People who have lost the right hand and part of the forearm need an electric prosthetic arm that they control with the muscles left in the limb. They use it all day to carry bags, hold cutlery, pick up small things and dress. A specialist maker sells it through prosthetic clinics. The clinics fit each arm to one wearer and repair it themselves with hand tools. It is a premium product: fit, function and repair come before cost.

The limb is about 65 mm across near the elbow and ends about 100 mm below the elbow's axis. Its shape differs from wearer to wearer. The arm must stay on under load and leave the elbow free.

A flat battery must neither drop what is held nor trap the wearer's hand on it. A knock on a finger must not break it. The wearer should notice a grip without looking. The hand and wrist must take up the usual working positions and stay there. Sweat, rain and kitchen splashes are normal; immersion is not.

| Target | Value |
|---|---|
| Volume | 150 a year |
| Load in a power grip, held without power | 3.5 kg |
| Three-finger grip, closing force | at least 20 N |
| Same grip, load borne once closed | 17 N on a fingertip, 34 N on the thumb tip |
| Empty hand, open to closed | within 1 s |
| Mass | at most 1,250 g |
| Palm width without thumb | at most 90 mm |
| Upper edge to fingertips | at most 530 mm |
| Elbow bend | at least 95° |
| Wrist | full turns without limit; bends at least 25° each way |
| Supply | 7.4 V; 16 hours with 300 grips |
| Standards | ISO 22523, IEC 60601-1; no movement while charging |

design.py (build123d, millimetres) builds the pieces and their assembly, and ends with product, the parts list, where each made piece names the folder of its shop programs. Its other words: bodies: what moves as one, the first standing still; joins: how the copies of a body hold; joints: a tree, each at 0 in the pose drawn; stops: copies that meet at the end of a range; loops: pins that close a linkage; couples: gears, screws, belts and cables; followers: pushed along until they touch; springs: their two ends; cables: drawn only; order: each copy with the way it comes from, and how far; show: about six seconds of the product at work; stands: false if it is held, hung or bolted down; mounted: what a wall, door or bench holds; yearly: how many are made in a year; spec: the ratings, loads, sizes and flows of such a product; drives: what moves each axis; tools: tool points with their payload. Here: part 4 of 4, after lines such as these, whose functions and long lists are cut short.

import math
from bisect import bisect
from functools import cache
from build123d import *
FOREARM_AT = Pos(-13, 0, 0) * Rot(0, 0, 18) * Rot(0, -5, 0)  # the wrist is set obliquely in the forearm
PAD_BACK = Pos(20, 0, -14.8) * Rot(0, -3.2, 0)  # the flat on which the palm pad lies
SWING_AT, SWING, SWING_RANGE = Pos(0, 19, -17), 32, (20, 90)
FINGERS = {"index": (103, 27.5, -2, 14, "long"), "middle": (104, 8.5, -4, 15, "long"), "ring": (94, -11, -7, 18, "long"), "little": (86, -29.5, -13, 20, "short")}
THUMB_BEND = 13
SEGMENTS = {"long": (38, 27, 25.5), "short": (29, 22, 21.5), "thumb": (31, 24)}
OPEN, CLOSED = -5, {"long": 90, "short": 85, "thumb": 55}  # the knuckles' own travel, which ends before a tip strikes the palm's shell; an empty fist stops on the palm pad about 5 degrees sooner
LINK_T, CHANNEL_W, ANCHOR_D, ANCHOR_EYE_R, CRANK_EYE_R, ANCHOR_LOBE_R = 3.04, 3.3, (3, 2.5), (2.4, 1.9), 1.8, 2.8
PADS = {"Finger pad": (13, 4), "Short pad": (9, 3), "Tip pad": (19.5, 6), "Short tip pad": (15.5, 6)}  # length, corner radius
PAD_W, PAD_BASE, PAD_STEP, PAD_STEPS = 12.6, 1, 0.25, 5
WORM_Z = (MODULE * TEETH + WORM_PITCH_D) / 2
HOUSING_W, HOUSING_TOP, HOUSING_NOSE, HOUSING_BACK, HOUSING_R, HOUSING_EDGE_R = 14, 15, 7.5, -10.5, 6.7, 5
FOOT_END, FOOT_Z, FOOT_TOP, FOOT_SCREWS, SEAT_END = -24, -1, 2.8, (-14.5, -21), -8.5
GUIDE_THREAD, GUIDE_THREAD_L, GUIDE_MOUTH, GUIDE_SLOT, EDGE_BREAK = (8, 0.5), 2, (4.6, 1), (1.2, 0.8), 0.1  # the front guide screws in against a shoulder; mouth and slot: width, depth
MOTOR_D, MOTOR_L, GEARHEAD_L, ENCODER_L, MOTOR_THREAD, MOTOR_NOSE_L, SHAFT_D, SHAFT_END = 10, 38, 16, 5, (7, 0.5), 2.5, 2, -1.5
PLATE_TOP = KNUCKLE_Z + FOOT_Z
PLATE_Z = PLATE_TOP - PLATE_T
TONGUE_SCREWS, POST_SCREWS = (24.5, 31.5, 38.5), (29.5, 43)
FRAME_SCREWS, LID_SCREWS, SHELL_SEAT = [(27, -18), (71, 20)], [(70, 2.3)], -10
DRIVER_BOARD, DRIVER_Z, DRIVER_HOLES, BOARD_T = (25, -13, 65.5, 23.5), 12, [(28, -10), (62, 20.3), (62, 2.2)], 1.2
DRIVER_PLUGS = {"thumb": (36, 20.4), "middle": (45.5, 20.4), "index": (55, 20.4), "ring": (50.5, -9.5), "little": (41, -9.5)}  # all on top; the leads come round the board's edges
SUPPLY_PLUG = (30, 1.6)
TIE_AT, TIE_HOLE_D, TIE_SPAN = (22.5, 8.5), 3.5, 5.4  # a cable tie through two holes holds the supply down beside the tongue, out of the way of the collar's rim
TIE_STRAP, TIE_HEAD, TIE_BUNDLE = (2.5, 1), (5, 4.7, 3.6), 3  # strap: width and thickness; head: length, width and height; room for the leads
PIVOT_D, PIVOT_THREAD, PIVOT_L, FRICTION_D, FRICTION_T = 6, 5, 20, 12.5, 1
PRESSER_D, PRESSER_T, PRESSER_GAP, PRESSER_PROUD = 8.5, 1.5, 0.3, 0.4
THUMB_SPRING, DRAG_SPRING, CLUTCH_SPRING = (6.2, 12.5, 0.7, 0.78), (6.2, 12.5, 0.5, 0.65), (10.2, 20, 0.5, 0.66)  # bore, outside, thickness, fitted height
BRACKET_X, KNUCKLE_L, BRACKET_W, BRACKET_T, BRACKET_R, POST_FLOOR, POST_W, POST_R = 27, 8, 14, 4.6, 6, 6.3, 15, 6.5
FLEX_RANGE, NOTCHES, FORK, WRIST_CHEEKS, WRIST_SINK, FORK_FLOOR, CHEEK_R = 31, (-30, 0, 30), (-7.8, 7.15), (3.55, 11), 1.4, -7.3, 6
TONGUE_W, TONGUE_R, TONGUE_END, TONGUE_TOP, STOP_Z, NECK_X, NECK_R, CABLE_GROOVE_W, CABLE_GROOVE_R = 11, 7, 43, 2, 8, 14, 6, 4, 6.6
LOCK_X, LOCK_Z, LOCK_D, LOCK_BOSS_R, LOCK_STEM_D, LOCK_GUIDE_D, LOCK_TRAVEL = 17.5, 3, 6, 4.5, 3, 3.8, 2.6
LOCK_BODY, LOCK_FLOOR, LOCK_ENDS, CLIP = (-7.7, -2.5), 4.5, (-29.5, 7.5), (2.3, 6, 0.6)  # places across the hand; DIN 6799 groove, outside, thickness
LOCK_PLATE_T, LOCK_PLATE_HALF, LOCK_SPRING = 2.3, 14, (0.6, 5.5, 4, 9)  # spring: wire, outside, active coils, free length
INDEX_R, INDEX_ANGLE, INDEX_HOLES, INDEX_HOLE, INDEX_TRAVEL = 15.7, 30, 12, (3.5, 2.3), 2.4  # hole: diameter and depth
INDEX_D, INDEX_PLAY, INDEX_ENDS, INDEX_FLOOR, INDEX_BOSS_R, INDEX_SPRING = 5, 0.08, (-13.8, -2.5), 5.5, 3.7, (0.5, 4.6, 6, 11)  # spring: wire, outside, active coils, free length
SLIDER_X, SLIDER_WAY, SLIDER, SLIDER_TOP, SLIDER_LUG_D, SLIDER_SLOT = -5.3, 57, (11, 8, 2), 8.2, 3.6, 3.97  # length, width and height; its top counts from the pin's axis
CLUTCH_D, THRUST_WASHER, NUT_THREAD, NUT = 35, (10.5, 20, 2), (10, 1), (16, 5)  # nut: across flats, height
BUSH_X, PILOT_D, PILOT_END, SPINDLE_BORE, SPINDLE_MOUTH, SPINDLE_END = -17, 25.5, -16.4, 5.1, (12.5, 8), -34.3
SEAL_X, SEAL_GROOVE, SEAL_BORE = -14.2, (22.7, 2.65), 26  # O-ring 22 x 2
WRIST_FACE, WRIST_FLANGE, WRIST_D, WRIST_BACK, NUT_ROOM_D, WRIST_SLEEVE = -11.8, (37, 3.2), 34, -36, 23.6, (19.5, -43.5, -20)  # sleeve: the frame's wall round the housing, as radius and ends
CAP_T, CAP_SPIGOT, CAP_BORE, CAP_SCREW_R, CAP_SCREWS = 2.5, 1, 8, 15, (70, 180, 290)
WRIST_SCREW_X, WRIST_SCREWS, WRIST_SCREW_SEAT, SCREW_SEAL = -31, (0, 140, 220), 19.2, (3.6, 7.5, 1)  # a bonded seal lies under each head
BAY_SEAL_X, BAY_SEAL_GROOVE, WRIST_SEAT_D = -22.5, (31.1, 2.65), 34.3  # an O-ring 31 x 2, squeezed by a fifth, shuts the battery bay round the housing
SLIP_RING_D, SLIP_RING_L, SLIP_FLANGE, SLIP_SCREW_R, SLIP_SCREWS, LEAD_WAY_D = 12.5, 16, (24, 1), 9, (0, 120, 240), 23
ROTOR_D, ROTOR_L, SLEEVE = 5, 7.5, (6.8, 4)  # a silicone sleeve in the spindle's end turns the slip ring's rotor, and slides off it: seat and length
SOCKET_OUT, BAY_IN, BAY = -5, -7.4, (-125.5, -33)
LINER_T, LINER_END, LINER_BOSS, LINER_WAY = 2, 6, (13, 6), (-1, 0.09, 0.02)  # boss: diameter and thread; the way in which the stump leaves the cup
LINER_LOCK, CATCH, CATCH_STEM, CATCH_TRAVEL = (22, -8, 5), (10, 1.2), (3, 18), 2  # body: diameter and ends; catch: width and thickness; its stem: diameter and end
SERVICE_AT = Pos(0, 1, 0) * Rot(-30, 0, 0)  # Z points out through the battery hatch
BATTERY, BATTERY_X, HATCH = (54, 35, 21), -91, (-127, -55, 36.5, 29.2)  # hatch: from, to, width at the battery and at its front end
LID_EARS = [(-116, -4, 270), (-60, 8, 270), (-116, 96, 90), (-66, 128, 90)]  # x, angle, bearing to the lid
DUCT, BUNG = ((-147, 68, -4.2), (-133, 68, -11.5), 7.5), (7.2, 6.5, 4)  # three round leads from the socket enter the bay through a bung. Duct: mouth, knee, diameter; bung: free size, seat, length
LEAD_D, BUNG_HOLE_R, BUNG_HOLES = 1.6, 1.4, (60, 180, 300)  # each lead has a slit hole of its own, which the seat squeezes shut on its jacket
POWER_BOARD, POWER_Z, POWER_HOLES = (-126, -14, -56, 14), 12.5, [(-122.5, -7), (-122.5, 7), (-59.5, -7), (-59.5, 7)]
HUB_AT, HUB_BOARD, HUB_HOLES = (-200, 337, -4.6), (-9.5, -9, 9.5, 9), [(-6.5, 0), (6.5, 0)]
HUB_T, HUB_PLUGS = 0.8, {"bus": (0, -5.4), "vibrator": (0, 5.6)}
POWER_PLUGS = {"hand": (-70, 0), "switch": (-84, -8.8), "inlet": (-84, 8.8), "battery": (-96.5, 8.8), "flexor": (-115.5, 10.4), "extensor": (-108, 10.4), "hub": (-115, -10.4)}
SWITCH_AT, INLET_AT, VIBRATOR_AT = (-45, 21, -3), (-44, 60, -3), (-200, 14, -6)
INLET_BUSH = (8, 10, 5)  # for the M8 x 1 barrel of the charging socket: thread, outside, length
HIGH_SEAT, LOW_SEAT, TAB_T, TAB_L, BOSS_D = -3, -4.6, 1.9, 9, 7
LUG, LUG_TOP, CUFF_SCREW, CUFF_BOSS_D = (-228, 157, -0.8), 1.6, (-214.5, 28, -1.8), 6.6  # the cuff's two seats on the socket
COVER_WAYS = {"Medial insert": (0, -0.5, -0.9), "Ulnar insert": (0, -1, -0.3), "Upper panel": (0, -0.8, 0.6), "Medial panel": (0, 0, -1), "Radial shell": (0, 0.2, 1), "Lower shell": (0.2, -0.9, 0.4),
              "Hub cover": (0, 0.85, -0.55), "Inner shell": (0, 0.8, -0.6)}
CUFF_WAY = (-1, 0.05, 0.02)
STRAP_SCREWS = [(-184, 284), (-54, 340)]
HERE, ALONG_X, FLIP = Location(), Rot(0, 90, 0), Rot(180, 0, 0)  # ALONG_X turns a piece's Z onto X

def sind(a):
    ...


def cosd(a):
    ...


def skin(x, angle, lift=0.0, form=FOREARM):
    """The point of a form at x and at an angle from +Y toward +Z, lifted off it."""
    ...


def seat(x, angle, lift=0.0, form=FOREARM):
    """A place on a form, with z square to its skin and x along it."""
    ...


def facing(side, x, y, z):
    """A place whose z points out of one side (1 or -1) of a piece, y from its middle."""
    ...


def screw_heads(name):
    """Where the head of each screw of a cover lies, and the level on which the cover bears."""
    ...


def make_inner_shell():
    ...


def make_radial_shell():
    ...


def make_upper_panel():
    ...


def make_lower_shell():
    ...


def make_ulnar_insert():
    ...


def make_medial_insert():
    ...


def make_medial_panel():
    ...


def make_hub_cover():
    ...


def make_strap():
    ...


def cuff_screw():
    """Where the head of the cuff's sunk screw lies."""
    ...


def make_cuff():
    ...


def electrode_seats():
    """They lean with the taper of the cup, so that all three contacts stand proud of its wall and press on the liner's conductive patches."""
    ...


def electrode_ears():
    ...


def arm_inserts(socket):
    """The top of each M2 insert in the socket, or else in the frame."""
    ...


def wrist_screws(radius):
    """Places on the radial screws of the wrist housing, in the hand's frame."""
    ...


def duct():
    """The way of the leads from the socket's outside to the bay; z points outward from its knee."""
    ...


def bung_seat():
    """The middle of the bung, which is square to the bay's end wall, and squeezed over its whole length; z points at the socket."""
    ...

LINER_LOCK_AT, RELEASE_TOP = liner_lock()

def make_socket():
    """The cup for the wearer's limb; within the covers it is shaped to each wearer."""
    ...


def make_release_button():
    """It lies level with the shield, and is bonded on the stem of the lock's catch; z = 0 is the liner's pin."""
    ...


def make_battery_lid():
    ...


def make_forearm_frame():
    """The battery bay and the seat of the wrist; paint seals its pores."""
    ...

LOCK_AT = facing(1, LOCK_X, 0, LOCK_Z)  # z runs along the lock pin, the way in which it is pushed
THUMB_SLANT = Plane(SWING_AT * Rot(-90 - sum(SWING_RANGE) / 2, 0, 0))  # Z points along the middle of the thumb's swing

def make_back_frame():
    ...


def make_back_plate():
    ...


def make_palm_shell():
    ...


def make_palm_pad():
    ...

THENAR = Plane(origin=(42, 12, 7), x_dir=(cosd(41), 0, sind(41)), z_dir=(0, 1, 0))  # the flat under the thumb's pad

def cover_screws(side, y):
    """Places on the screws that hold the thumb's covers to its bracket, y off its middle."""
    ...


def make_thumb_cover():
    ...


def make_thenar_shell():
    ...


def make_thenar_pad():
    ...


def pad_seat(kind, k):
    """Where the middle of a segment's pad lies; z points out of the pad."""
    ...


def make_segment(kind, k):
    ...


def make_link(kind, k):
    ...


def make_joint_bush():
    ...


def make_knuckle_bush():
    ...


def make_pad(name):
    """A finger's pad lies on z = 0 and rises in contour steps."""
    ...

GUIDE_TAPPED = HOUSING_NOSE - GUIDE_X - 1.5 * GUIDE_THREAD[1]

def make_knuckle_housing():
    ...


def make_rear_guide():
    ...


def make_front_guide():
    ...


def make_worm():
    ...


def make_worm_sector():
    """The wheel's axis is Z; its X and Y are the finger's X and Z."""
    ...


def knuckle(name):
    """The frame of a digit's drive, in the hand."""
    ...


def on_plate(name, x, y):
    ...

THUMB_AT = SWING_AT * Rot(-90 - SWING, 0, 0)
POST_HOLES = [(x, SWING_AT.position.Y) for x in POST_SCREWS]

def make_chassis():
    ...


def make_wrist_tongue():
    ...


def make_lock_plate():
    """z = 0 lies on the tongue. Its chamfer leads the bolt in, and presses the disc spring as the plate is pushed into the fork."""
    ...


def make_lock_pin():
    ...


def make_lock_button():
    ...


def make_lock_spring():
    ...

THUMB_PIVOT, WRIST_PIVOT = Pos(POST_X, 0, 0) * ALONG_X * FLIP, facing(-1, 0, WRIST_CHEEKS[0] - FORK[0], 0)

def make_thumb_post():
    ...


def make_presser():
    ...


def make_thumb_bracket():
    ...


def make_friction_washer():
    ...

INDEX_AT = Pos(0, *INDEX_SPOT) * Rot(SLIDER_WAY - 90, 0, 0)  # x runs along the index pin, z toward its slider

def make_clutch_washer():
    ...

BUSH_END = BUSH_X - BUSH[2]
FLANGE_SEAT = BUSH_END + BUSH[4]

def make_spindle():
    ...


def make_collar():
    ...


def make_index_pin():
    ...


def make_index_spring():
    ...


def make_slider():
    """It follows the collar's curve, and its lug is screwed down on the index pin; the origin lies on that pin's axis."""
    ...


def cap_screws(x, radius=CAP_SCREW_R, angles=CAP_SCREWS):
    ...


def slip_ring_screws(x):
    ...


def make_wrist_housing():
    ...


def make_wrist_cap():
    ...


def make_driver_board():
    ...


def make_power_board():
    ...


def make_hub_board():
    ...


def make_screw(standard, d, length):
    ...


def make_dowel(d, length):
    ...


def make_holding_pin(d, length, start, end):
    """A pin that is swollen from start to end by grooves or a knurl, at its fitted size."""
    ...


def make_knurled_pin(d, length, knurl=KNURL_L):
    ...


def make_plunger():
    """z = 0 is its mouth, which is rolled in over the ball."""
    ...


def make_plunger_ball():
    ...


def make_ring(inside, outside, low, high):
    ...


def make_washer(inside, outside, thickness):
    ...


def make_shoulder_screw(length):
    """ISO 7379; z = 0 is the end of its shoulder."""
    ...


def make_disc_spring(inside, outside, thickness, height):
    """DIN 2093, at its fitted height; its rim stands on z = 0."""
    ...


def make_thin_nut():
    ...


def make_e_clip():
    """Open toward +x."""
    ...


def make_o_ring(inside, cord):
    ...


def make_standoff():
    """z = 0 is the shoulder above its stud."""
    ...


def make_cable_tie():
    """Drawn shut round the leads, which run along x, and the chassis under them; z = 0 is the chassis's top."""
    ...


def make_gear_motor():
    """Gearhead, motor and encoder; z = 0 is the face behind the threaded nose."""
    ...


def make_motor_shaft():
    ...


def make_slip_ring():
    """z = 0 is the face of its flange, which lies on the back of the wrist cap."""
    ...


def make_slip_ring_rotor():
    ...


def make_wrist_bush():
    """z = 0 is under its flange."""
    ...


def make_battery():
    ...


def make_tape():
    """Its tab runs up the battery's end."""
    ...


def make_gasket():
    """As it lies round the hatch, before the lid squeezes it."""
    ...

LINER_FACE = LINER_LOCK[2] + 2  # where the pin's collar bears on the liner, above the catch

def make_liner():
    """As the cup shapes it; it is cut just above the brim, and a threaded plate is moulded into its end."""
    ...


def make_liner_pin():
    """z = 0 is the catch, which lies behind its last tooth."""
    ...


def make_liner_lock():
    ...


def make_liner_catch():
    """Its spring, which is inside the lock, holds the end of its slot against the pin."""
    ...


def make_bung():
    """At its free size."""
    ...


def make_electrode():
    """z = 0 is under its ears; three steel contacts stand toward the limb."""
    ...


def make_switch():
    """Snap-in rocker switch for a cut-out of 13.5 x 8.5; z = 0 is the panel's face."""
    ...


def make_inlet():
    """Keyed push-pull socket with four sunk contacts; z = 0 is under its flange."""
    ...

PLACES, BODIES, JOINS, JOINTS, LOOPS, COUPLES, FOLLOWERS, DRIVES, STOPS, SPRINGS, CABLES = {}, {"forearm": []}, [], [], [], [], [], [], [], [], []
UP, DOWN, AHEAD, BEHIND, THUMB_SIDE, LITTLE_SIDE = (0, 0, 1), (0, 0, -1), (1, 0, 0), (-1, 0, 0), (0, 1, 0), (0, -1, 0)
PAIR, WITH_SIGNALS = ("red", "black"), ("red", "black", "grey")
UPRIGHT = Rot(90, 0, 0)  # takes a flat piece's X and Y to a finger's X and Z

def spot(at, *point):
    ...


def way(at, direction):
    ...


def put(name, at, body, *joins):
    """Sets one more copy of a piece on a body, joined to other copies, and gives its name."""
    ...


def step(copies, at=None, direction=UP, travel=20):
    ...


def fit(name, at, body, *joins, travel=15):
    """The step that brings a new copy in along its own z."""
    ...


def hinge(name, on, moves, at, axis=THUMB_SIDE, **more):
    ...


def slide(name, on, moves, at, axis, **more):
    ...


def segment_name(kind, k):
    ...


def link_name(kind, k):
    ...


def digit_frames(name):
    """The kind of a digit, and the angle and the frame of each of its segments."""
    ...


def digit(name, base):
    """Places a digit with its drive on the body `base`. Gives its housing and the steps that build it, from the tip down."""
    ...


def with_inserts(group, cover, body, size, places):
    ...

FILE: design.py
def build_thumb():
    housing, groups = digit("thumb", "thumb base")
    bracket, fork, presser = put("Thumb bracket", THUMB_AT, "thumb base"), put("Thumb post", SWING_AT, "hand"), put("Presser", SWING_AT, "hand")
    washers = [put("Friction washer", SWING_AT * Pos(x, 0, 0) * ALONG_X, "hand") for x in (BRACKET_X - FRICTION_T, BRACKET_X + KNUCKLE_L)]
    rims = SWING_AT * THUMB_PIVOT * Pos(0, 0, PRESSER_PROUD + THUMB_SPRING[3])  # the two springs lie rim to rim
    pivot = [step(put("Thumb disc spring", at, "hand"), rims) for at in (rims * FLIP, rims)] + [fit("Pivot screw", rims * Pos(0, 0, THUMB_SPRING[3] - PIVOT_L), "hand", travel=PIVOT_L + 12)]
    hinge("thumb swing", "hand", "thumb base", SWING_AT * Pos(BRACKET_X, 0, 0), BEHIND, range=[a - SWING for a in SWING_RANGE], holds_by=[washers[0], bracket])
    STOPS.extend({"joint": "thumb swing", "at": a - SWING, "between": [bracket, fork]} for a in SWING_RANGE)
    steps = [step("@thumb"), step(bracket, knuckle("thumb"), DOWN)]
    steps += [fit("Screw M2.5x8", knuckle("thumb") * Pos(x, 0, FOOT_Z - BRACKET_T) * FLIP, "thumb base") for x in FOOT_SCREWS]
    groups.append({"group": "thumb post", "steps": [step(fork), {"put": [presser], "path": [way(SWING_AT, (5, 0, 0)), way(SWING_AT, (0, 0, -20))]}]})
    steps += [step("@thumb post", SWING_AT), step(washers, SWING_AT, LITTLE_SIDE), *pivot]
    shell = put("Thenar shell", THUMB_AT, "thumb base")
    for side, cover in ((-1, put("Thumb cover", THUMB_AT, "thumb base")), (1, shell)):
        steps += [step(cover, THUMB_AT, (0, side, 0), 30), *[fit("Screw M2x6", THUMB_AT * at, "thumb base") for at in cover_screws(side, BRACKET_W / 2 + 3)]]
    steps.append(fit("Thenar pad", THUMB_AT * Location(THENAR), "thumb base", (shell, "glue")))
    return [*groups, {"group": "thumb unit", "steps": steps}]


def build_wrist(tongue):
    """Flexion with its lock, then the turn with its index pin and its clutch."""
    spindle, plate = put("Spindle", HERE, "wrist"), put("Lock plate", Pos(0, FORK[0] + LOCK_PLATE_T, 0) * UPRIGHT, "wrist")
    drag = [put("Friction washer", facing(1, 0, TONGUE_W / 2, 0), "wrist"), put("Drag spring", facing(1, 0, TONGUE_W / 2 + FRICTION_T, 0), "wrist")]
    steps = [step(spindle, HERE, BEHIND), *[step(copy, HERE, UP, 35) for copy in (*drag, plate)], fit("Pivot screw", facing(-1, 0, -FORK[1] - WRIST_SINK, 0), "wrist", travel=PIVOT_L + 12)]
    spring, bolt = put("Lock spring", LOCK_AT * Pos(0, 0, LOCK_BODY[1]), "hand"), put("Lock pin", LOCK_AT, "lock pin")
    clip = put("E-clip", LOCK_AT * Pos(0, 0, TONGUE_W / 2) * Rot(0, 0, 90), "lock pin")
    steps += [step(spring, LOCK_AT, DOWN), step(bolt, LOCK_AT, DOWN), step(clip, HERE), step(put("Lock button", LOCK_AT, "lock pin", (bolt, "glue")), LOCK_AT, DOWN)]

    collar, housing = put("Collar", HERE, "wrist"), put("Wrist housing", HERE, "forearm")
    coil, index, slider = put("Index spring", INDEX_AT * Pos(INDEX_ENDS[1], 0, 0) * ALONG_X, "wrist"), put("Index pin", INDEX_AT, "index pin"), put("Slider", INDEX_AT, "index pin")
    steps += [step(coil, HERE, BEHIND), step(index, HERE, BEHIND), step(collar, HERE, BEHIND, 55), step(slider, INDEX_AT), fit("Screw M2x10", INDEX_AT * Pos(SLIDER_X, 0, SLIDER_TOP), "index pin")]
    steps += [step(put("Clutch washer", Location(Plane.YZ.offset(WRIST_FACE)), "wrist", (collar, "glue")), HERE, BEHIND, 30), step(put("O-ring", Pos(SEAL_X, 0, 0) * ALONG_X, "wrist"), HERE, BEHIND, 30),
              step(housing, HERE, BEHIND, 30), step(put("Bay O-ring", Pos(BAY_SEAL_X, 0, 0) * ALONG_X, "forearm"), HERE, BEHIND, 30)]
    steps.append(fit("Wrist bush", Pos(FLANGE_SEAT, 0, 0) * ALONG_X * FLIP, "forearm", (housing, "press"), travel=25))
    stack = Pos(BUSH_END, 0, 0) * ALONG_X * FLIP
    steps += [fit(name, stack * Pos(0, 0, z), "wrist") for name, z in (("Thrust washer", 0), ("Clutch spring", THRUST_WASHER[2]), ("Clutch nut", THRUST_WASHER[2] + CLUTCH_SPRING[3]))]
    sleeve, cap_back = put("Rotor sleeve", Pos(SPINDLE_END, 0, 0) * ALONG_X, "wrist", (spindle, "press")), WRIST_BACK - CAP_T
    steps += [step(sleeve, HERE, BEHIND), step(put("Wrist cap", HERE, "forearm"), HERE, BEHIND), *[fit("Pan screw M2x6", at, "forearm") for at in cap_screws(cap_back)],
              step([put("Slip ring", Pos(cap_back, 0, 0) * ALONG_X, "forearm"), put("Slip ring rotor", Pos(cap_back, 0, 0) * ALONG_X, "wrist", (sleeve, "press"))], HERE, BEHIND),
              *[fit("Pan screw M2x4", at, "forearm", travel=22) for at in slip_ring_screws(cap_back - SLIP_FLANGE[1])]]

    JOINTS[:0] = [{"name": "wrist turn", "type": "hinge", "on": "forearm", "moves": "wrist", "at": spot(HERE, BUSH_X, 0, 0), "axis": way(HERE, AHEAD),
                   "after": {"turn lock": INDEX_TRAVEL}, "holds_by": [index, housing]},
                  {"name": "turn lock", "type": "slide", "on": "wrist", "moves": "index pin", "at": spot(INDEX_AT, SLIDER_X, 0, 0), "axis": way(HERE, AHEAD), "range": [0, INDEX_TRAVEL]},
                  {"name": "wrist flexion", "type": "hinge", "on": "wrist", "moves": "hand", "at": spot(HERE), "axis": way(HERE, THUMB_SIDE), "range": [-FLEX_RANGE, FLEX_RANGE],
                   "after": {"wrist lock": LOCK_TRAVEL}, "holds_by": [bolt, plate]},
                  {"name": "wrist lock", "type": "slide", "on": "hand", "moves": "lock pin", "at": spot(LOCK_AT), "axis": way(LOCK_AT, UP), "range": [0, LOCK_TRAVEL]}]
    STOPS.extend({"joint": "wrist flexion", "at": a, "between": [tongue, spindle]} for a in (-FLEX_RANGE, FLEX_RANGE))
    STOPS.extend({"joint": "wrist lock", "at": at, "between": [copy, tongue]} for at, copy in ((0, clip), (LOCK_TRAVEL, bolt)))
    STOPS.extend({"joint": "turn lock", "at": at, "between": [copy, collar]} for at, copy in ((0, index), (INDEX_TRAVEL, slider)))
    SPRINGS.append({"copy": coil, "from": ["wrist", spot(INDEX_AT, INDEX_FLOOR, 0, 0)], "to": ["index pin", spot(INDEX_AT, INDEX_ENDS[1], 0, 0)]})
    SPRINGS.append({"copy": spring, "from": ["hand", spot(LOCK_AT, 0, 0, LOCK_FLOOR)], "to": ["lock pin", spot(LOCK_AT, 0, 0, LOCK_BODY[1])]})
    return steps


def build_hand():
    groups, steps = [], [step(put("Chassis", HERE, "hand"))]
    tongue = put("Wrist tongue", HERE, "hand")
    steps += [step(tongue, HERE), *[fit("Screw M3x8", Pos(x, 0, PLATE_Z) * FLIP, "hand") for x in TONGUE_SCREWS]]
    for name in FINGERS:
        groups += digit(name, "hand")[1]
        steps += [step(f"@{name}", HERE, UP, 40), *[fit("Screw M2.5x6", Pos(*on_plate(name, x, 0), PLATE_Z) * FLIP, "hand") for x in FOOT_SCREWS]]

    steps += build_wrist(tongue)
    shell = put("Palm shell", HERE, "hand")
    groups += build_thumb()
    steps += [step(shell, HERE, DOWN, 30), step("@thumb unit", Location(THUMB_SLANT), UP, 50), *[fit("Button screw M3x6", Pos(*at, PLATE_TOP), "hand") for at in POST_HOLES]]
    steps.append({"put": [put("Cable tie", Pos(*TIE_AT, PLATE_TOP), "hand", ("Chassis-1", "tie"))], "in_place": "tied"})  # threaded before the palm shell, and drawn shut here
    steps += [fit("Standoff", Pos(*at, PLATE_TOP), "hand", travel=25) for at in DRIVER_HOLES]
    steps += [fit("Driver board", Pos(0, 0, DRIVER_Z), "hand"), *[fit("Pan screw M2x4", Pos(*at, DRIVER_Z + BOARD_T), "hand") for at in DRIVER_HOLES]]
    for name, spots in (("Back frame", FRAME_SCREWS), ("Back plate", LID_SCREWS)):
        groups.append(with_inserts(name.lower(), put(name, HERE, "hand"), "hand", "M2.5x4", [Pos(*at, PLATE_TOP) * FLIP for at in spots]))
        steps.append(step(f"@{name.lower()}", HERE, UP, 40))
    steps += [fit("Button screw M2.5x10", Pos(*at, SHELL_SEAT) * FLIP, "hand", travel=20) for at in LID_SCREWS + FRAME_SCREWS]
    steps.append({"put": [put("Palm pad", HERE, "hand", (shell, "snap"))], "path": [way(PAD_BACK, (0, 0, -4)), way(PAD_BACK, (20, -30, -14))]})
    return [*groups, {"group": "hand", "steps": steps}]


def build_arm():
    groups, arm = build_hand(), FOREARM_AT
    socket = put("Socket", arm, "forearm")
    frame = put("Forearm frame", arm, "forearm", (socket, "glue"))
    groups.append(with_inserts("frame", frame, "forearm", "M2x3", [arm * at for at in arm_inserts(False)]))
    steps = with_inserts("socket", socket, "forearm", "M2x3", [arm * at for at in arm_inserts(True)])["steps"]
    steps.append(fit("Insert M3x3", arm * seat(*LUG), "forearm", (socket, "press"), travel=5))
    lock = arm * LINER_LOCK_AT
    case, catch = put("Liner lock", lock, "forearm", (socket, "glue")), put("Liner catch", lock, "liner catch")
    button, liner, ratchet = put("Release button", lock * ALONG_X, "liner catch", (catch, "glue")), put("Liner", arm, "liner"), put("Liner pin", lock, "liner")
    slide("liner release", "forearm", "liner catch", lock, BEHIND, range=[0, CATCH_TRAVEL], holds_by=[catch, case])
    slide("liner", "forearm", "liner", lock, UP, range=[0, 110], comes_out=True, after={"liner release": CATCH_TRAVEL}, holds_by=[catch, ratchet])
    STOPS.extend({"joint": "liner release", "at": at, "between": [catch, case]} for at in (0, CATCH_TRAVEL))
    groups.append({"group": "liner", "steps": [step(liner), step(ratchet, lock, DOWN)]})
    steps += [step([case, catch], lock, DOWN, 40), step(button, lock, AHEAD, 30)]
    steps += [step("@frame", arm, AHEAD), fit("Main switch", arm * seat(*SWITCH_AT) * Rot(0, 0, 90), "forearm", (frame, "snap"), travel=25),
              fit("Inlet bush", arm * seat(*INLET_AT), "forearm", (frame, "press")), fit("Charge inlet", arm * seat(*INLET_AT), "forearm"),
              fit("Vibrator", arm * seat(*VIBRATOR_AT), "forearm", (socket, "glue")), *[fit("Electrode", arm * at, "forearm") for at in electrode_seats()],
              *[fit("Screw M2x5", arm * at * Pos(0, 0, TAB_T), "forearm") for at in electrode_ears()],
              fit("Hub board", arm * seat(*HUB_AT), "forearm"), *[fit("Pan screw M2x4", arm * seat(*HUB_AT) * Pos(*at, HUB_T), "forearm") for at in HUB_HOLES],
              step("@hand", HERE, AHEAD, 50), *[fit("Bonded seal", at, "forearm") for at in wrist_screws(WRIST_SCREW_SEAT)],
              *[fit("Button screw M3x8", at, "forearm", travel=20) for at in wrist_screws(WRIST_SCREW_SEAT + SCREW_SEAL[2])],
              {"put": [put("Bung", arm * bung_seat(), "forearm", (frame, "press"))], "path": [way(arm, (BUNG[2] + 4, 0, 0)), way(arm * SERVICE_AT, (0, 0, 30))]},
              fit("Foam tape", arm * SERVICE_AT * Pos(BATTERY_X, 0, -BATTERY[2] / 2), "forearm", (frame, "glue"), travel=50),
              fit("Battery", arm * SERVICE_AT * Pos(BATTERY_X, 0, 0), "forearm", ("Foam tape-1", "glue"), travel=50), fit("Power board", arm * SERVICE_AT * Pos(0, 0, POWER_Z), "forearm", travel=30),
              *[fit("Pan screw M2x4", arm * SERVICE_AT * Pos(*at, POWER_Z + BOARD_T), "forearm", travel=25) for at in POWER_HOLES],
              step(put("Lid gasket", arm, "forearm", (frame, "glue")), arm * SERVICE_AT, UP, 30), step(put("Battery lid", arm, "forearm"), arm * SERVICE_AT, UP, 30),
              *[fit("Screw M2x5", arm * seat(x, a, LOW_SEAT + TAB_T), "forearm") for x, a, _ in LID_EARS],
              step(put("Strap", arm, "forearm"), arm * seat(-120, 312)), *[fit("Screw M2x5", arm * seat(*at, LOW_SEAT + TAB_T), "forearm") for at in STRAP_SCREWS]]
    for name, direction in COVER_WAYS.items():
        steps.append(step(put(name, arm, "forearm"), arm, direction, 70))
        steps += [fit("Screw M2x5" if level == LOW_SEAT else "Screw M2x6", arm * head, "forearm") for head, level in screw_heads(name)]
    steps += [step(put("Cuff", arm, "forearm"), arm, CUFF_WAY, 70), fit("Button screw M3x5", arm * seat(*LUG[:2], LUG_TOP), "forearm"), fit("Screw M2x5", arm * cuff_screw(), "forearm")]
    steps.append({**step("@liner", lock, UP, 140), "aside": {copy: way(lock, (-CATCH_TRAVEL, 0, 0)) for copy in (catch, button)}})
    return groups + steps


def copies(name, shape):
    return [at * shape for at in PLACES[name]]


def cable(d, colours, *runs):
    """A bundle of leads, one of each colour, through runs of (body, frame, points in that frame)."""
    stops = [(body, Vector(spot(at, *point))) for body, at, points in runs for point in points]
    ways = [(stops[min(k + 1, len(stops) - 1)][1] - stops[max(k - 1, 0)][1]).normalized() for k in range(len(stops))]
    aside, spread, sections = Vector(way(runs[0][1], THUMB_SIDE)), d / 2 / sind(180 / len(colours)) if colours[1:] else 0, []
    for w in ways:
        aside = (aside - w * aside.dot(w)).normalized()
        sections.append((aside * spread, w.cross(aside) * spread))
    for k, colour in enumerate(colours):
        turn = 360 * k / len(colours)
        through = [[body, [round(v, 3) for v in p + u * cosd(turn) + n * sind(turn)], [round(v, 3) for v in w]] for (body, p), w, (u, n) in zip(stops, ways, sections)]
        CABLES.append({"d": d, "finish": f"{colour} plastic", "through": through})


def onto_board(plug):
    """A motor's lead comes over the nearer edge of the driver board, and into its plug."""
    (x, y), top = DRIVER_PLUGS[plug], DRIVER_Z + BOARD_T + 1.2
    return [(x, y + math.copysign(out, y), top) for out in (4, 2)]


def wire_hand():
    tail = (HOUSING_BACK - MOTOR_L, 0, WORM_Z - 2.5)
    ways = {"index": [(48, 31, 4.5), (47, 31.5, 10), (53.5, 29.5, 13.5)], "middle": [(50.5, 17, 2.5), (45.5, 29, 6), (45.5, 29.5, 12.5)],
            "ring": [(40.5, -6.5, 5), (38, -11, 9), (43, -19.5, 13.5), (49, -19.5, 14.5)], "little": [(34, -17, 4.5), (31.5, -17.5, 8), (34, -20.5, 12), (40, -19, 14.2)]}
    for name, points in ways.items():
        cable(0.8, WITH_SIGNALS, ("hand", knuckle(name), [tail]), ("hand", HERE, points + onto_board(name)))
    # The thumb's lead winds loosely round the head of its pivot, and rises behind the chassis where the collar's rim stays furthest from it
    cable(0.8, WITH_SIGNALS, ("thumb base", knuckle("thumb"), [tail]), ("thumb base", HERE, [(17.5, 26, -24), (15.5, 19, -24)]),
          ("hand", HERE, [(16, 12.5, -19), (17, 13.5, -12.5), (17, 18.5, -8.5), (17.5, 20, -3.5), (20, 21, 1.5), (26.5, 24.5, 3), (34.5, 29.5, 7.5), (36, 26.5, 13)] + onto_board("thumb")))
    # The supply passes under the pivot, has its slack in a bow inside the collar, and leaves it beside the tongue, below the lock pin
    x, y = SUPPLY_PLUG
    cable(1.3, WITH_SIGNALS, ("wrist", HERE, [(WRIST_BACK - CAP_T + ROTOR_L, 0, 0), (-17, 0, 0), (-9.5, 0, -1), (-4.5, 0, -7)]),
          ("hand", HERE, [(4.5, 3, -10), (7, 12, -8), (11, 14, -4.5), (16.5, 10.5, -2.5)]), ("hand", Pos(*TIE_AT, PLATE_TOP + TIE_BUNDLE / 2), [(-3, 0.5, 0), (0, 0, 0), (7, 0.5, 0)]),
          ("hand", HERE, [(33, 15, -1), (30, 18.5, 4), (20, 13.5, 14), (17.5, 8, 16), (20, 3, 15.5), (x - 4, y, DRIVER_Z + 2.8)]))

def wire_forearm():
    bay, mouth = FOREARM_AT * SERVICE_AT, POWER_Z + BOARD_T + 1.2

    def over(plug, *points):
        """Down into an upright plug."""
        x, y = POWER_PLUGS[plug]
        return "forearm", bay, [*points, (x, y, POWER_Z + 5), (x, y, POWER_Z + 2)]

    def round_edge(plug, pin_x, *points):
        """Into a plug that opens toward the board's edge."""
        x, y = POWER_PLUGS[plug]
        return "forearm", bay, [*points, *[(x + pin_x, y + math.copysign(out, y), mouth) for out in (3, 1)]]

    def along(*spots):
        return "forearm", FOREARM_AT, [tuple(skin(x, a, SOCKET_OUT + 1)) for x, a in spots]

    def through_bung(angle):
        hole = Pos(BUNG_HOLE_R * cosd(angle), BUNG_HOLE_R * sind(angle))
        return "forearm", FOREARM_AT, [tuple((at * hole * Pos(0, 0, z)).position) for at, z in ((duct(), 11), (duct(), 5), (bung_seat(), 2.5), (bung_seat(), -1), (bung_seat(), -4))]

    hub, (flexor, extensor) = FOREARM_AT * seat(*HUB_AT), [("forearm", FOREARM_AT * at, [(5, 6, 1.6), (12.5, 6.5, z)]) for at, z in zip(electrode_seats(), (3.5, 4.8))]
    switch, inlet, (x, y) = FOREARM_AT * seat(*SWITCH_AT), FOREARM_AT * seat(*INLET_AT), POWER_PLUGS["hand"]
    cable(1.3, WITH_SIGNALS, ("forearm", HERE, [(WRIST_BACK - CAP_T - SLIP_RING_L, 0, 0)]), ("forearm", bay, [(-45, 6, 9.5), (-51, 2, 13), (-57, y, mouth + 0.8), (x + 3, y, mouth + 0.4)]))
    cable(1.3, ["red"], ("forearm", switch, [(0, 0, -16), (0, 0, -18)]), round_edge("switch", 1, (-46.5, 5.5, 0.5), (-48, -4.5, 4), (-52.5, -9, 12.5), (-59.5, -12.5, 15.5), (-75.5, -20, 12), (-82, -18.5, 14)))
    cable(1.3, ["red"], ("forearm", switch, [(0, 5, -16), (0, 5, -18)]), round_edge("switch", -1, (-46.5, 9, -2.5), (-47.5, -5, 1.5), (-51, -9.5, 13.5), (-62.5, -9, 17), (-77.5, -19, 14.5), (-84, -18.5, 15.5)))
    cable(0.8, (*PAIR, "yellow", "grey"), ("forearm", inlet, [(0, 0, -13)]), round_edge("inlet", 0, (-47.5, 8.5, 11), (-52, 11, 11.5), (-58, 14, 16), (-76, 17, 16), (-82.5, 15.5, 15.5)))
    for d, colour, pin_x, points in ((1.3, "black", -3, [(-106.5, 17, 13.5), (-103, 16.5, 14.5), (-100.5, 14.5, 15)]), (0.8, "yellow", -1, [(-108, 15, 13.5), (-103, 17.5, 16.5), (-98.5, 15.5, 15.5)]),
                                     (1.3, "red", 3, [(-103.5, 17, 12), (-97.5, 17, 13.5), (-94.5, 15, 14.5)])):  # the yellow one is the thermistor's
        cable(d, [colour], round_edge("battery", pin_x, (BATTERY_X - 21 + pin_x, 14.5, BATTERY[2] / 2), *points))
    cable(LEAD_D, ["grey"], flexor, along((-170, 234), (-158, 234), (-148, 225), (-141, 203), (-140, 185), (-140, 162), (-142, 138), (-145, 120), (-149, 104), (-156, 88), (-155, 75)), through_bung(BUNG_HOLES[2]),
          over("flexor", (-119.5, -6.5, 26), (-116, -0.5, 26.5), (-115.5, 6, 25), (-115.5, 9.7, 21)))
    cable(LEAD_D, ["grey"], extensor, along((-170, 80), (-160, 72), (-152, 67)), through_bung(BUNG_HOLES[0]), over("extensor", (-118, -6.5, 23), (-111.5, -1, 24), (-108.5, 5.5, 24.5), (-108, 9.7, 21)))
    cable(LEAD_D, ["black"], ("forearm", hub, [(*HUB_PLUGS["bus"], 1.8), (0.5, -10, 1.8)]), along((-196, 362), (-178, 370), (-163, 386), (-160, 404), (-156, 423)), through_bung(BUNG_HOLES[1]),
          over("hub", (-120, -10.5, 23.8), (-116, -10.4, 21)))
    cable(0.5, PAIR, ("forearm", hub, [(*HUB_PLUGS["vibrator"], 1.5), (-2, 0, 2.4), (-3, -9, 1.6)]), along((-202, 360)), ("forearm", FOREARM_AT * seat(*VIBRATOR_AT), [(0, 5, 2.2)]))


ORDER = build_arm()
wire_hand()
wire_forearm()

if __name__ == "__main__":
    assembly = Compound(children=[
        *copies("Socket", make_socket()),  # Socket
        *copies("Release button", make_release_button()),  # Release button
        *copies("Forearm frame", make_forearm_frame()),  # Forearm frame
        *copies("Battery lid", make_battery_lid()),  # Battery lid
        *copies("Cuff", make_cuff()),  # Cuff
        *copies("Inner shell", make_inner_shell()),  # Inner shell
        *copies("Radial shell", make_radial_shell()),  # Radial shell
        *copies("Upper panel", make_upper_panel()),  # Upper panel
        *copies("Lower shell", make_lower_shell()),  # Lower shell
        *copies("Ulnar insert", make_ulnar_insert()),  # Ulnar insert
        *copies("Medial insert", make_medial_insert()),  # Medial insert
        *copies("Medial panel", make_medial_panel()),  # Medial panel
        *copies("Hub cover", make_hub_cover()),  # Hub cover
        *copies("Strap", make_strap()),  # Strap
        *copies("Wrist housing", make_wrist_housing()),  # Wrist housing
        *copies("Wrist cap", make_wrist_cap()),  # Wrist cap
        *copies("Spindle", make_spindle()),  # Spindle
        *copies("Collar", make_collar()),  # Collar
        *copies("Friction washer", make_friction_washer()),  # Friction washer
        *copies("Clutch washer", make_clutch_washer()),  # Clutch washer
        *copies("Lock plate", make_lock_plate()),  # Lock plate
        *copies("Lock pin", make_lock_pin()),  # Lock pin
        *copies("Lock button", make_lock_button()),  # Lock button
        *copies("Lock spring", make_lock_spring()),  # Lock spring
        *copies("Index pin", make_index_pin()),  # Index pin
        *copies("Index spring", make_index_spring()),  # Index spring
        *copies("Slider", make_slider()),  # Slider
        *copies("Wrist tongue", make_wrist_tongue()),  # Wrist tongue
        *copies("Chassis", make_chassis()),  # Chassis
        *copies("Back frame", make_back_frame()),  # Back frame
        *copies("Back plate", make_back_plate()),  # Back plate
        *copies("Palm shell", make_palm_shell()),  # Palm shell
        *copies("Palm pad", make_palm_pad()),  # Palm pad
        *copies("Thumb post", make_thumb_post()),  # Thumb post
        *copies("Presser", make_presser()),  # Presser
        *copies("Thumb bracket", make_thumb_bracket()),  # Thumb bracket
        *copies("Thumb cover", make_thumb_cover()),  # Thumb cover
        *copies("Thenar shell", make_thenar_shell()),  # Thenar shell
        *copies("Thenar pad", make_thenar_pad()),  # Thenar pad
        *copies("Knuckle housing", make_knuckle_housing()),  # Knuckle housing
        *copies("Worm", make_worm()),  # Worm
        *copies("Worm sector", make_worm_sector()),  # Worm sector
        *copies("Rear guide", make_rear_guide()),  # Rear guide
        *copies("Front guide", make_front_guide()),  # Front guide
        *copies("Knuckle bush", make_knuckle_bush()),  # Knuckle bush
        *copies("Joint bush", make_joint_bush()),  # Joint bush
        *copies("Finger base", make_segment("long", 0)),  # Finger base
        *copies("Finger middle", make_segment("long", 1)),  # Finger middle
        *copies("Finger tip", make_segment("long", 2)),  # Finger tip
        *copies("Little finger base", make_segment("short", 0)),  # Little finger base
        *copies("Little finger middle", make_segment("short", 1)),  # Little finger middle
        *copies("Little finger tip", make_segment("short", 2)),  # Little finger tip
        *copies("Thumb base", make_segment("thumb", 0)),  # Thumb base
        *copies("Thumb tip", make_segment("thumb", 1)),  # Thumb tip
        *copies("Finger base link", make_link("long", 0)),  # Finger base link
        *copies("Finger middle link", make_link("long", 1)),  # Finger middle link
        *copies("Little finger base link", make_link("short", 0)),  # Little finger base link
        *copies("Little finger middle link", make_link("short", 1)),  # Little finger middle link
        *copies("Thumb base link", make_link("thumb", 0)),  # Thumb base link
        *copies("Finger pad", make_pad("Finger pad")),  # Finger pad
        *copies("Short pad", make_pad("Short pad")),  # Short pad
        *copies("Tip pad", make_pad("Tip pad")),  # Tip pad
        *copies("Short tip pad", make_pad("Short tip pad")),  # Short tip pad
        *copies("Driver board", make_driver_board()),  # Driver board
        *copies("Power board", make_power_board()),  # Power board
        *copies("Hub board", make_hub_board()),  # Hub board
        *copies("Gear motor", make_gear_motor()),  # Gear motor
        *copies("Gear motor shaft", make_motor_shaft()),  # Gear motor shaft
        *copies("Battery", make_battery()),  # Battery
        *copies("Foam tape", make_tape()),  # Foam tape
        *copies("Lid gasket", make_gasket()),  # Lid gasket
        *copies("Bung", make_bung()),  # Bung
        *copies("Liner", make_liner()),  # Liner
        *copies("Liner pin", make_liner_pin()),  # Liner pin
        *copies("Liner lock", make_liner_lock()),  # Liner lock
        *copies("Liner catch", make_liner_catch()),  # Liner catch
        *copies("Electrode", make_electrode()),  # Electrode
        *copies("Vibrator", make_dowel(10, 2.7)),  # Vibrator
        *copies("Main switch", make_switch()),  # Main switch
        *copies("Charge inlet", make_inlet()),  # Charge inlet
        *copies("Inlet bush", make_ring(*INLET_BUSH[:2], -INLET_BUSH[2], 0)),  # Inlet bush
        *copies("Slip ring", make_slip_ring()),  # Slip ring
        *copies("Slip ring rotor", make_slip_ring_rotor()),  # Slip ring rotor
        *copies("Rotor sleeve", make_ring(ROTOR_D - 0.05, SLEEVE[0] + 0.05, 0, SLEEVE[1])),  # Rotor sleeve
        *copies("Wrist bush", make_wrist_bush()),  # Wrist bush
        *copies("O-ring", make_o_ring(22, 2)),  # O-ring
        *copies("Bay O-ring", make_o_ring(31, 2)),  # Bay O-ring
        *copies("Bonded seal", make_washer(*SCREW_SEAL)),  # Bonded seal
        *copies("Thrust washer", make_washer(*THRUST_WASHER)),  # Thrust washer
        *copies("Clutch spring", make_disc_spring(*CLUTCH_SPRING)),  # Clutch spring
        *copies("Clutch nut", make_thin_nut()),  # Clutch nut
        *copies("Pivot screw", make_shoulder_screw(PIVOT_L)),  # Pivot screw
        *copies("Thumb disc spring", make_disc_spring(*THUMB_SPRING)),  # Thumb disc spring
        *copies("Drag spring", make_disc_spring(*DRAG_SPRING)),  # Drag spring
        *copies("E-clip", make_e_clip()),  # E-clip
        *copies("Standoff", make_standoff()),  # Standoff
        *copies("Cable tie", make_cable_tie()),  # Cable tie
        *copies("Dowel 2x8", make_dowel(2, 8)),  # Dowel 2x8
        *copies("Shear pin 2x8", make_knurled_pin(2, 8, 1.5)),  # Shear pin 2x8
        *copies("Knurled pin 2.5x14", make_knurled_pin(2.5, 14)),  # Knurled pin 2.5x14
        *copies("Knurled pin 3x14", make_knurled_pin(3, 14)),  # Knurled pin 3x14
        *copies("Grooved pin 2x16", make_holding_pin(2, 16, 4, 12)),  # Grooved pin 2x16
        *copies("Grooved pin 2x18", make_holding_pin(2, 18, 4.5, 13.5)),  # Grooved pin 2x18
        *copies("Dowel 3x14", make_dowel(3, 14)),  # Dowel 3x14
        *copies("Ball plunger", make_plunger()),  # Ball plunger
        *copies("Plunger ball", make_plunger_ball()),  # Plunger ball
        *copies("Insert M2x3", make_ring(2, 3, -3, 0)),  # Insert M2x3
        *copies("Insert M2.5x4", make_ring(2.5, 3.5, -4, 0)),  # Insert M2.5x4
        *copies("Insert M3x3", make_ring(3, 4, -3, 0)),  # Insert M3x3
        *copies("Screw M2x5", make_screw("ISO10642", 2, 5)),  # Screw M2x5
        *copies("Screw M2x6", make_screw("ISO10642", 2, 6)),  # Screw M2x6
        *copies("Screw M2x10", make_screw("ISO10642", 2, 10)),  # Screw M2x10
        *copies("Screw M2.5x6", make_screw("ISO10642", 2.5, 6)),  # Screw M2.5x6
        *copies("Screw M2.5x8", make_screw("ISO10642", 2.5, 8)),  # Screw M2.5x8
        *copies("Screw M3x8", make_screw("ISO10642", 3, 8)),  # Screw M3x8
        *copies("Button screw M2.5x10", make_screw("ISO7380", 2.5, 10)),  # Button screw M2.5x10
        *copies("Button screw M3x5", make_screw("ISO7380", 3, 5)),  # Button screw M3x5
        *copies("Button screw M3x6", make_screw("ISO7380", 3, 6)),  # Button screw M3x6
        *copies("Button screw M3x8", make_screw("ISO7380", 3, 8)),  # Button screw M3x8
        *copies("Pan screw M2x4", make_screw("ISO7045", 2, 4)),  # Pan screw M2x4
        *copies("Pan screw M2x6", make_screw("ISO7045", 2, 6)),  # Pan screw M2x6
    ])


def made(material, finish, *names, **more):
    return {name: {"folder": name.lower().replace(" ", "_"), "material": material, "finish": finish, **more} for name in names}


def thread(male, d, pitch, start, end):
    return {"male": male, "d": d, "pitch": pitch, "from": [round(v, 4) for v in start], "to": [round(v, 4) for v in end]}


def dowel(size):
    d, length = size.split("x")
    return {"bought": f"hardened dowel pin {d} m6 x {length}, ISO 8734, martensitic stainless", **PIN_STEEL}


def move(seconds, turn, flexion, swing, bends, lock=0, index=0):
    digits = {name: bend - digit_frames(name)[1][0] for name, bend in zip(("thumb", *FINGERS), bends)}
    return {"move": {"wrist turn": turn, "wrist flexion": flexion, "wrist lock": lock, "turn lock": index, "thumb swing": swing - SWING, **digits, **{f"{name} fold": 0 for name in digits}}, "seconds": seconds}


def on_pad(name, k):
    """The middle of the pad on a digit's segment k, and the way in which a grip presses it."""
    kind, _, frames = digit_frames(name)
    at = frames[k] * pad_seat(kind, k)
    return {"at": spot(at, 0, 0, PAD_BASE), "way": way(at, DOWN)}


def on_segment(name, part):
    return BODIES[f"{name} {part} segment"][0]


PAYLOAD = 3.5  # kg, in a power grip
AT_REST, SPREAD, PINCH, FIST = (THUMB_BEND, *(f[3] for f in FINGERS.values())), (OPEN,) * 5, (5, 47, 48.5, 62, 56), (34, 55, 62, 62, 56)
GEAR_MOTOR = "planetary gear motor 10 mm, coreless, 7.4 V, 64:1, 510 rpm, 0.2 N m peak at 2 A, shaft with two flats, with Hall encoder"
BALL_PLUNGER = "ball plunger 3.5 x 9, smooth, stainless, strong spring, 12 to 18 N"
SHUTTLE_LOCK = "shuttle lock for an arm socket, 22 x 13, with sprung catch, 300 N"
SLIP_RING = "capsule slip ring 12.5 mm with flange, 8 ways, 2 A a way"
SEGMENT_NAMES = {segment_name(kind, k): (kind, k) for kind in SEGMENTS for k in range(len(SEGMENTS[kind]))}
LINK_NAMES = {link_name(kind, k): (kind, k) for kind in SEGMENTS for k in range(len(SEGMENTS[kind]) - 1)}
STANDARDS = {"Screw": "ISO10642", "Button screw": "ISO7380", "Pan screw": "ISO7045"}
STAINLESS, PIN_STEEL = ({"material": f"stainless steel {grade}", "finish": "stainless steel"} for grade in (304, 420))

product = {
    "name": "Myoelectric below-elbow prosthesis",
    "yearly": 150,
    "pieces": {
        **made("PA12", "#e9ebf3 paint", "Cuff", "Inner shell", "Radial shell", "Upper panel", "Lower shell", "Medial panel", "Hub cover", "Back frame", "Back plate", "Palm shell", "Thumb cover", "Thenar shell", "Lock button"),
        **made("PA12", "#3c3c3e paint", "Ulnar insert", "Medial insert"),
        **made("PA12", "#7d7f88 paint", "Strap", "Slider"),
        **made("PA12", "#d5d8dc plastic", "Socket", "Release button"),
        **made("PA12", "#d5d8dc paint", "Forearm frame", "Battery lid"),
        **made("aluminium 7075-T6", "#4a4b4f anodised aluminium", *SEGMENT_NAMES),
        **made("aluminium 7075-T6", "#4a4b4f anodised aluminium", "Knuckle housing", threads=[thread(False, *GUIDE_THREAD, (HOUSING_NOSE, 0, WORM_Z), (HOUSING_NOSE - GUIDE_TAPPED, 0, WORM_Z))]),
        **made("aluminium 7075-T6", "#77787e anodised aluminium", "Collar", "Wrist housing"),
        **made("aluminium 7075-T6", "#2b2b2d anodised aluminium", "Wrist tongue", "Chassis", "Thumb post", "Thumb bracket", "Spindle"),
        **made("aluminium 7075-T6", "anodised aluminium", "Wrist cap"),
        **made("stainless steel 420", "stainless steel", "Worm", "Lock pin", "Lock plate", "Index pin"),
        **made("tool steel O1", "blackened steel", "Worm sector"),
        **made("stainless spring steel 301", "stainless steel", *LINK_NAMES),
        **made("stainless steel 304", "stainless steel", "Lock spring", "Index spring"),
        **made("phosphor bronze", "bronze", "Rear guide", "Presser"),  # hard-drawn CuSn8
        **made("phosphor bronze", "#38342f bronze", "Front guide", threads=[thread(True, *GUIDE_THREAD, (0, 0, HOUSING_NOSE), (0, 0, HOUSING_NOSE - GUIDE_THREAD_L))]),
        **made("nickel silver", "nickel", "Knuckle bush", "Joint bush"),
        **made("phenolic laminate", "#3a2a1c plastic", "Friction washer", "Clutch washer"),
        **made("rubber", "#c9ccd0 rubber", *PADS),  # all pads are urethane rubber
        **made("rubber", "#444445 rubber", "Palm pad", "Thenar pad"),
        **made("FR4", "green", "Driver board", "Power board", "Hub board"),
        "Gear motor": {"bought": GEAR_MOTOR, "material": "steel", "finish": "stainless steel", "grams": 15, "threads": [thread(True, *MOTOR_THREAD, (0, 0, 0), (0, 0, MOTOR_NOSE_L))]},
        "Gear motor shaft": {"bought": GEAR_MOTOR, "material": "steel", "finish": "steel", "grams": 0.4},
        "Battery": {"bought": "lithium polymer pack 2S 7.4 V 2000 mAh, 5 A, with protection, balancer and thermistor", "material": "ABS", "finish": "black plastic", "grams": 85},
        "Foam tape": {"bought": "stretch-release foam tape 50 x 22 x 1, with pull tab", "material": "foam", "finish": "black rubber", "grams": 0.2},
        "Lid gasket": {"bought": "closed-cell EPDM foam strip 0.9 thick, self-adhesive", "material": "foam", "finish": "black rubber", "grams": 0.2},
        "Bung": {"bought": "slit sealing insert for three 1.6 cables and a 6.5 hole, silicone", "material": "silicone", "finish": "black rubber", "grams": 0.2},
        "Liner": {"bought": "silicone locking liner for the forearm, size 18, 2 mm, with conductive patches for two electrodes", "material": "silicone", "finish": "#2a2a2c rubber", "grams": 50,
                  "threads": [thread(False, LINER_BOSS[1], 1, *[(LINER_LOCK_AT * Pos(0, 0, LINER_FACE + z)).position for z in (0, LINER_BOSS[1])])]},
        "Liner pin": {"bought": "ratchet pin for a locking liner, M6, stainless", **STAINLESS, "grams": 4.5, "threads": [thread(True, LINER_BOSS[1], 1, (0, 0, LINER_FACE), (0, 0, LINER_FACE + LINER_BOSS[1] - 1))]},
        "Liner lock": {"bought": SHUTTLE_LOCK, "material": "aluminium 6061-T6", "finish": "anodised aluminium", "grams": 12},
        "Liner catch": {"bought": SHUTTLE_LOCK, **PIN_STEEL, "grams": 1.6},
        "Electrode": {"bought": "myoelectric electrode with amplifier, 27 x 18, 3.3 to 7.4 V", "material": "ABS", "finish": "#555555 plastic", "grams": 4.5},
        "Vibrator": {"bought": "coin vibration motor 10 x 2.7, 3 V, 80 mA, self-adhesive", "material": "steel", "finish": "nickel", "grams": 1},
        "Main switch": {"bought": "sealed rocker switch 15 x 10.5, snap-in, 1 pole, 6 A 12 V DC", "material": "PA6", "finish": "white plastic", "grams": 2},
        "Charge inlet": {"bought": "keyed push-pull panel socket, 4 poles, 2 A, sealed, M8x1 barrel", "material": "brass", "finish": "nickel", "grams": 3.5, "threads": [thread(True, INLET_BUSH[0], 1, (0, 0, 0), (0, 0, -8))]},
        "Inlet bush": {"bought": "heat-set threaded bush M8x1, 10 x 5, knurled brass", "material": "brass", "finish": "brass", "grams": 1.2, "threads": [thread(False, INLET_BUSH[0], 1, (0, 0, 0), (0, 0, -INLET_BUSH[2]))]},
        "Slip ring": {"bought": SLIP_RING, "material": "ABS", "finish": "black plastic", "grams": 4},
        "Slip ring rotor": {"bought": SLIP_RING, "material": "ABS", "finish": "black plastic", "grams": 1},
        "Rotor sleeve": {"bought": "silicone tube 5 x 7, 4 long", "material": "silicone", "finish": "white rubber", "grams": 0.1},
        "Wrist bush": {"bought": "flanged composite bush 15 x 17 x 9, flange 23", "material": "steel", "finish": "steel", "grams": 4.4},
        "O-ring": {"bought": "ORING 22x2"},
        "Bay O-ring": {"bought": "ORING 31x2"},
        "Bonded seal": {"bought": "bonded seal M3, 3.6 x 7.5 x 1, stainless ring with a nitrile lip", **STAINLESS, "grams": 0.2},
        "Thrust washer": {"bought": "ISO7089 M10", **STAINLESS},
        "Clutch nut": {"bought": "ISO4035 M10x1", **STAINLESS},  # with a nylon locking patch
        "Clutch spring": {"bought": "disc spring DIN 2093 C, 20 x 10.2 x 0.5, free height 1.15, 254 N", "material": "spring steel", "finish": "blackened steel", "grams": 0.9},
        "Drag spring": {"bought": "disc spring DIN 2093 B, 12.5 x 6.2 x 0.5, free height 0.85, 240 N", "material": "spring steel", "finish": "blackened steel", "grams": 0.4},
        "Thumb disc spring": {"bought": "disc spring DIN 2093 A, 12.5 x 6.2 x 0.7, free height 1, 660 N", "material": "spring steel", "finish": "blackened steel", "grams": 0.5},
        "Pivot screw": {"bought": f"shoulder screw 6 x {PIVOT_L}, M5, ISO 7379, 12.9", "material": "steel", "finish": "blackened steel", "grams": 8.2,
                        "threads": [thread(True, PIVOT_THREAD, 0.8, (0, 0, -2.4), (0, 0, -9.5))]},
        "E-clip": {"bought": "DIN6799 2.3"},
        "Cable tie": {"bought": "nylon ratchet tie, strap 2.5 x 1, 100 long, 80 N, cut flush", "material": "PA66", "finish": "black plastic", "grams": 0.15},
        "Standoff": {"bought": "hexagon standoff M2 x 16, male and female, brass", "material": "brass", "finish": "brass", "grams": 1.3,
                     "threads": [thread(True, 2, 0.4, (0, 0, 0), (0, 0, -3)), thread(False, 2, 0.4, (0, 0, DRIVER_Z - PLATE_TOP), (0, 0, DRIVER_Z - PLATE_TOP - 5))]},
        **{name: dowel(name.split()[-1]) for name in PLACES if name.startswith("Dowel")},
        **{f"Grooved pin 2x{length}": {"bought": f"grooved pin 2 x {length}, half-length centre grooves, ISO 8743, hardened stainless", **PIN_STEEL} for length in (16, 18)},
        **{f"Knurled pin {d}x14": {"bought": f"hinge pin {d} x 14, knurled at one end, hardened stainless", **PIN_STEEL} for d in ANCHOR_D},
        "Shear pin 2x8": {"bought": "brass pin 2 x 8, knurled at one end", "material": "brass", "finish": "brass"},
        "Ball plunger": {"bought": BALL_PLUNGER, **STAINLESS, "grams": 0.4},
        "Plunger ball": {"bought": BALL_PLUNGER, **PIN_STEEL, "grams": 0.06},
        **{name: {"bought": name.upper().replace("X", "x")} for name in PLACES if name.startswith("Insert")},
        **{name: {"bought": f"{STANDARDS[kind]} {size}", **STAINLESS} for name in PLACES for kind, _, size in [name.rpartition(" ")] if kind in STANDARDS},
        "Button screw M3x5": {"bought": "ISO7380 M3x5", **STAINLESS, "finish": "blackened steel"},
    },
    "bodies": BODIES,
    "joins": JOINS,
    "joints": JOINTS,
    "stops": STOPS,
    "loops": LOOPS,
    "couples": COUPLES,
    "followers": FOLLOWERS,
    "springs": SPRINGS,
    # With what the links hand back, the payload asks 0.42 N m of a closed finger and 0.58 of a straight one; holding it takes no current.
    # Index and middle finger close a pinch with 12 N each, against the locked thumb. The locked worms hold more: 2.2 N m under the loads of the spec
    "drives": DRIVES,
    "tools": [{"on": on_segment(name, "middle"), "at": on_pad(name, 1)["at"], "payload_kg": PAYLOAD / len(FINGERS)} for name in FINGERS],  # the four fingers share the payload
    # Rails: 7.4 V from the battery, 5 A at most, through a 5 A fuse and the main switch, which cuts the drives; 3.3 V from a regulator on the power board and on the driver board, 40 mA each at rest.
    # Hand: 7.4 V on three slip-ring ways a pole, and a serial pair, to the driver board. Digits: an interlocked 5 A MOSFET bridge each, held to 2 A by its shunt, and a five-way plug and lead that carry the Hall encoder too.
    # A stalled digit takes 2 A for half a second, so two at most tighten at once; past 75 degrees, where the links bear most, a finger gets half of that.
    # Touch and grip force are read from each motor's current and the encoder's speed, so no lead crosses a finger's joints.
    # Electrodes: 3.3 V and analogue inputs of the power board, by a jacketed three-core lead each. Vibrator: DRV2605L on the hub board, by a four-core I2C lead.
    # Charge inlet: only the arm's own class II medical charger fits. It gives 8.4 V and 1 A through a 1.5 A fuse, and reads the pack's thermistor; a bridge in its plug switches the arm off.
    # The worms lock themselves, so there are no brakes. Without power the thumb is swung aside against the locked wrist to let go, or each worm is turned by the slot in its nose.
    "cables": CABLES,
    "order": ORDER,
    "show": [
        move(0.4, 0, 0, SWING, SPREAD, LOCK_TRAVEL),  # open the hand, press the button
        move(0.7, 0, NOTCHES[0], SWING_RANGE[1], SPREAD, LOCK_TRAVEL),  # wrist back, thumb across
        move(0.7, 0, NOTCHES[0], SWING_RANGE[1], PINCH),  # three-finger pinch
        move(0.2, 0, NOTCHES[0], SWING_RANGE[1], PINCH, index=INDEX_TRAVEL),  # push the slider
        move(0.8, 90, NOTCHES[0], SWING_RANGE[1], PINCH, index=INDEX_TRAVEL),  # turn the hand
        move(0.2, 90, NOTCHES[0], SWING_RANGE[1], PINCH),  # the pin drops in
        move(0.6, 90, NOTCHES[0], SWING_RANGE[1], SPREAD, LOCK_TRAVEL, INDEX_TRAVEL),
        move(0.8, 0, 0, SWING, SPREAD, LOCK_TRAVEL, INDEX_TRAVEL),
        move(0.7, 0, 0, SWING, (OPEN, *FIST[1:])),
        move(0.4, 0, 0, SWING, FIST),  # key grip
        move(0.7, 0, 0, SWING, AT_REST),
    ],
    "spec": {"grams": 1100, "volts": 7.4,
             "loads": [{"on": on_segment("index", "tip"), "newtons": 17, **on_pad("index", 2)}, {"on": on_segment("thumb", "tip"), "newtons": 34, **on_pad("thumb", 1)},  # borne in a three-finger grip, with the worms locked
                       {"on": "Chassis-1", "newtons": round(PAYLOAD * 9.81), "at": spot(HERE, 85, 0, PLATE_Z), "way": way(HERE, UP)}]},
    "stands": False,
    "mounted": ["Socket-1"],  # the wearer's limb holds it, by the liner
}
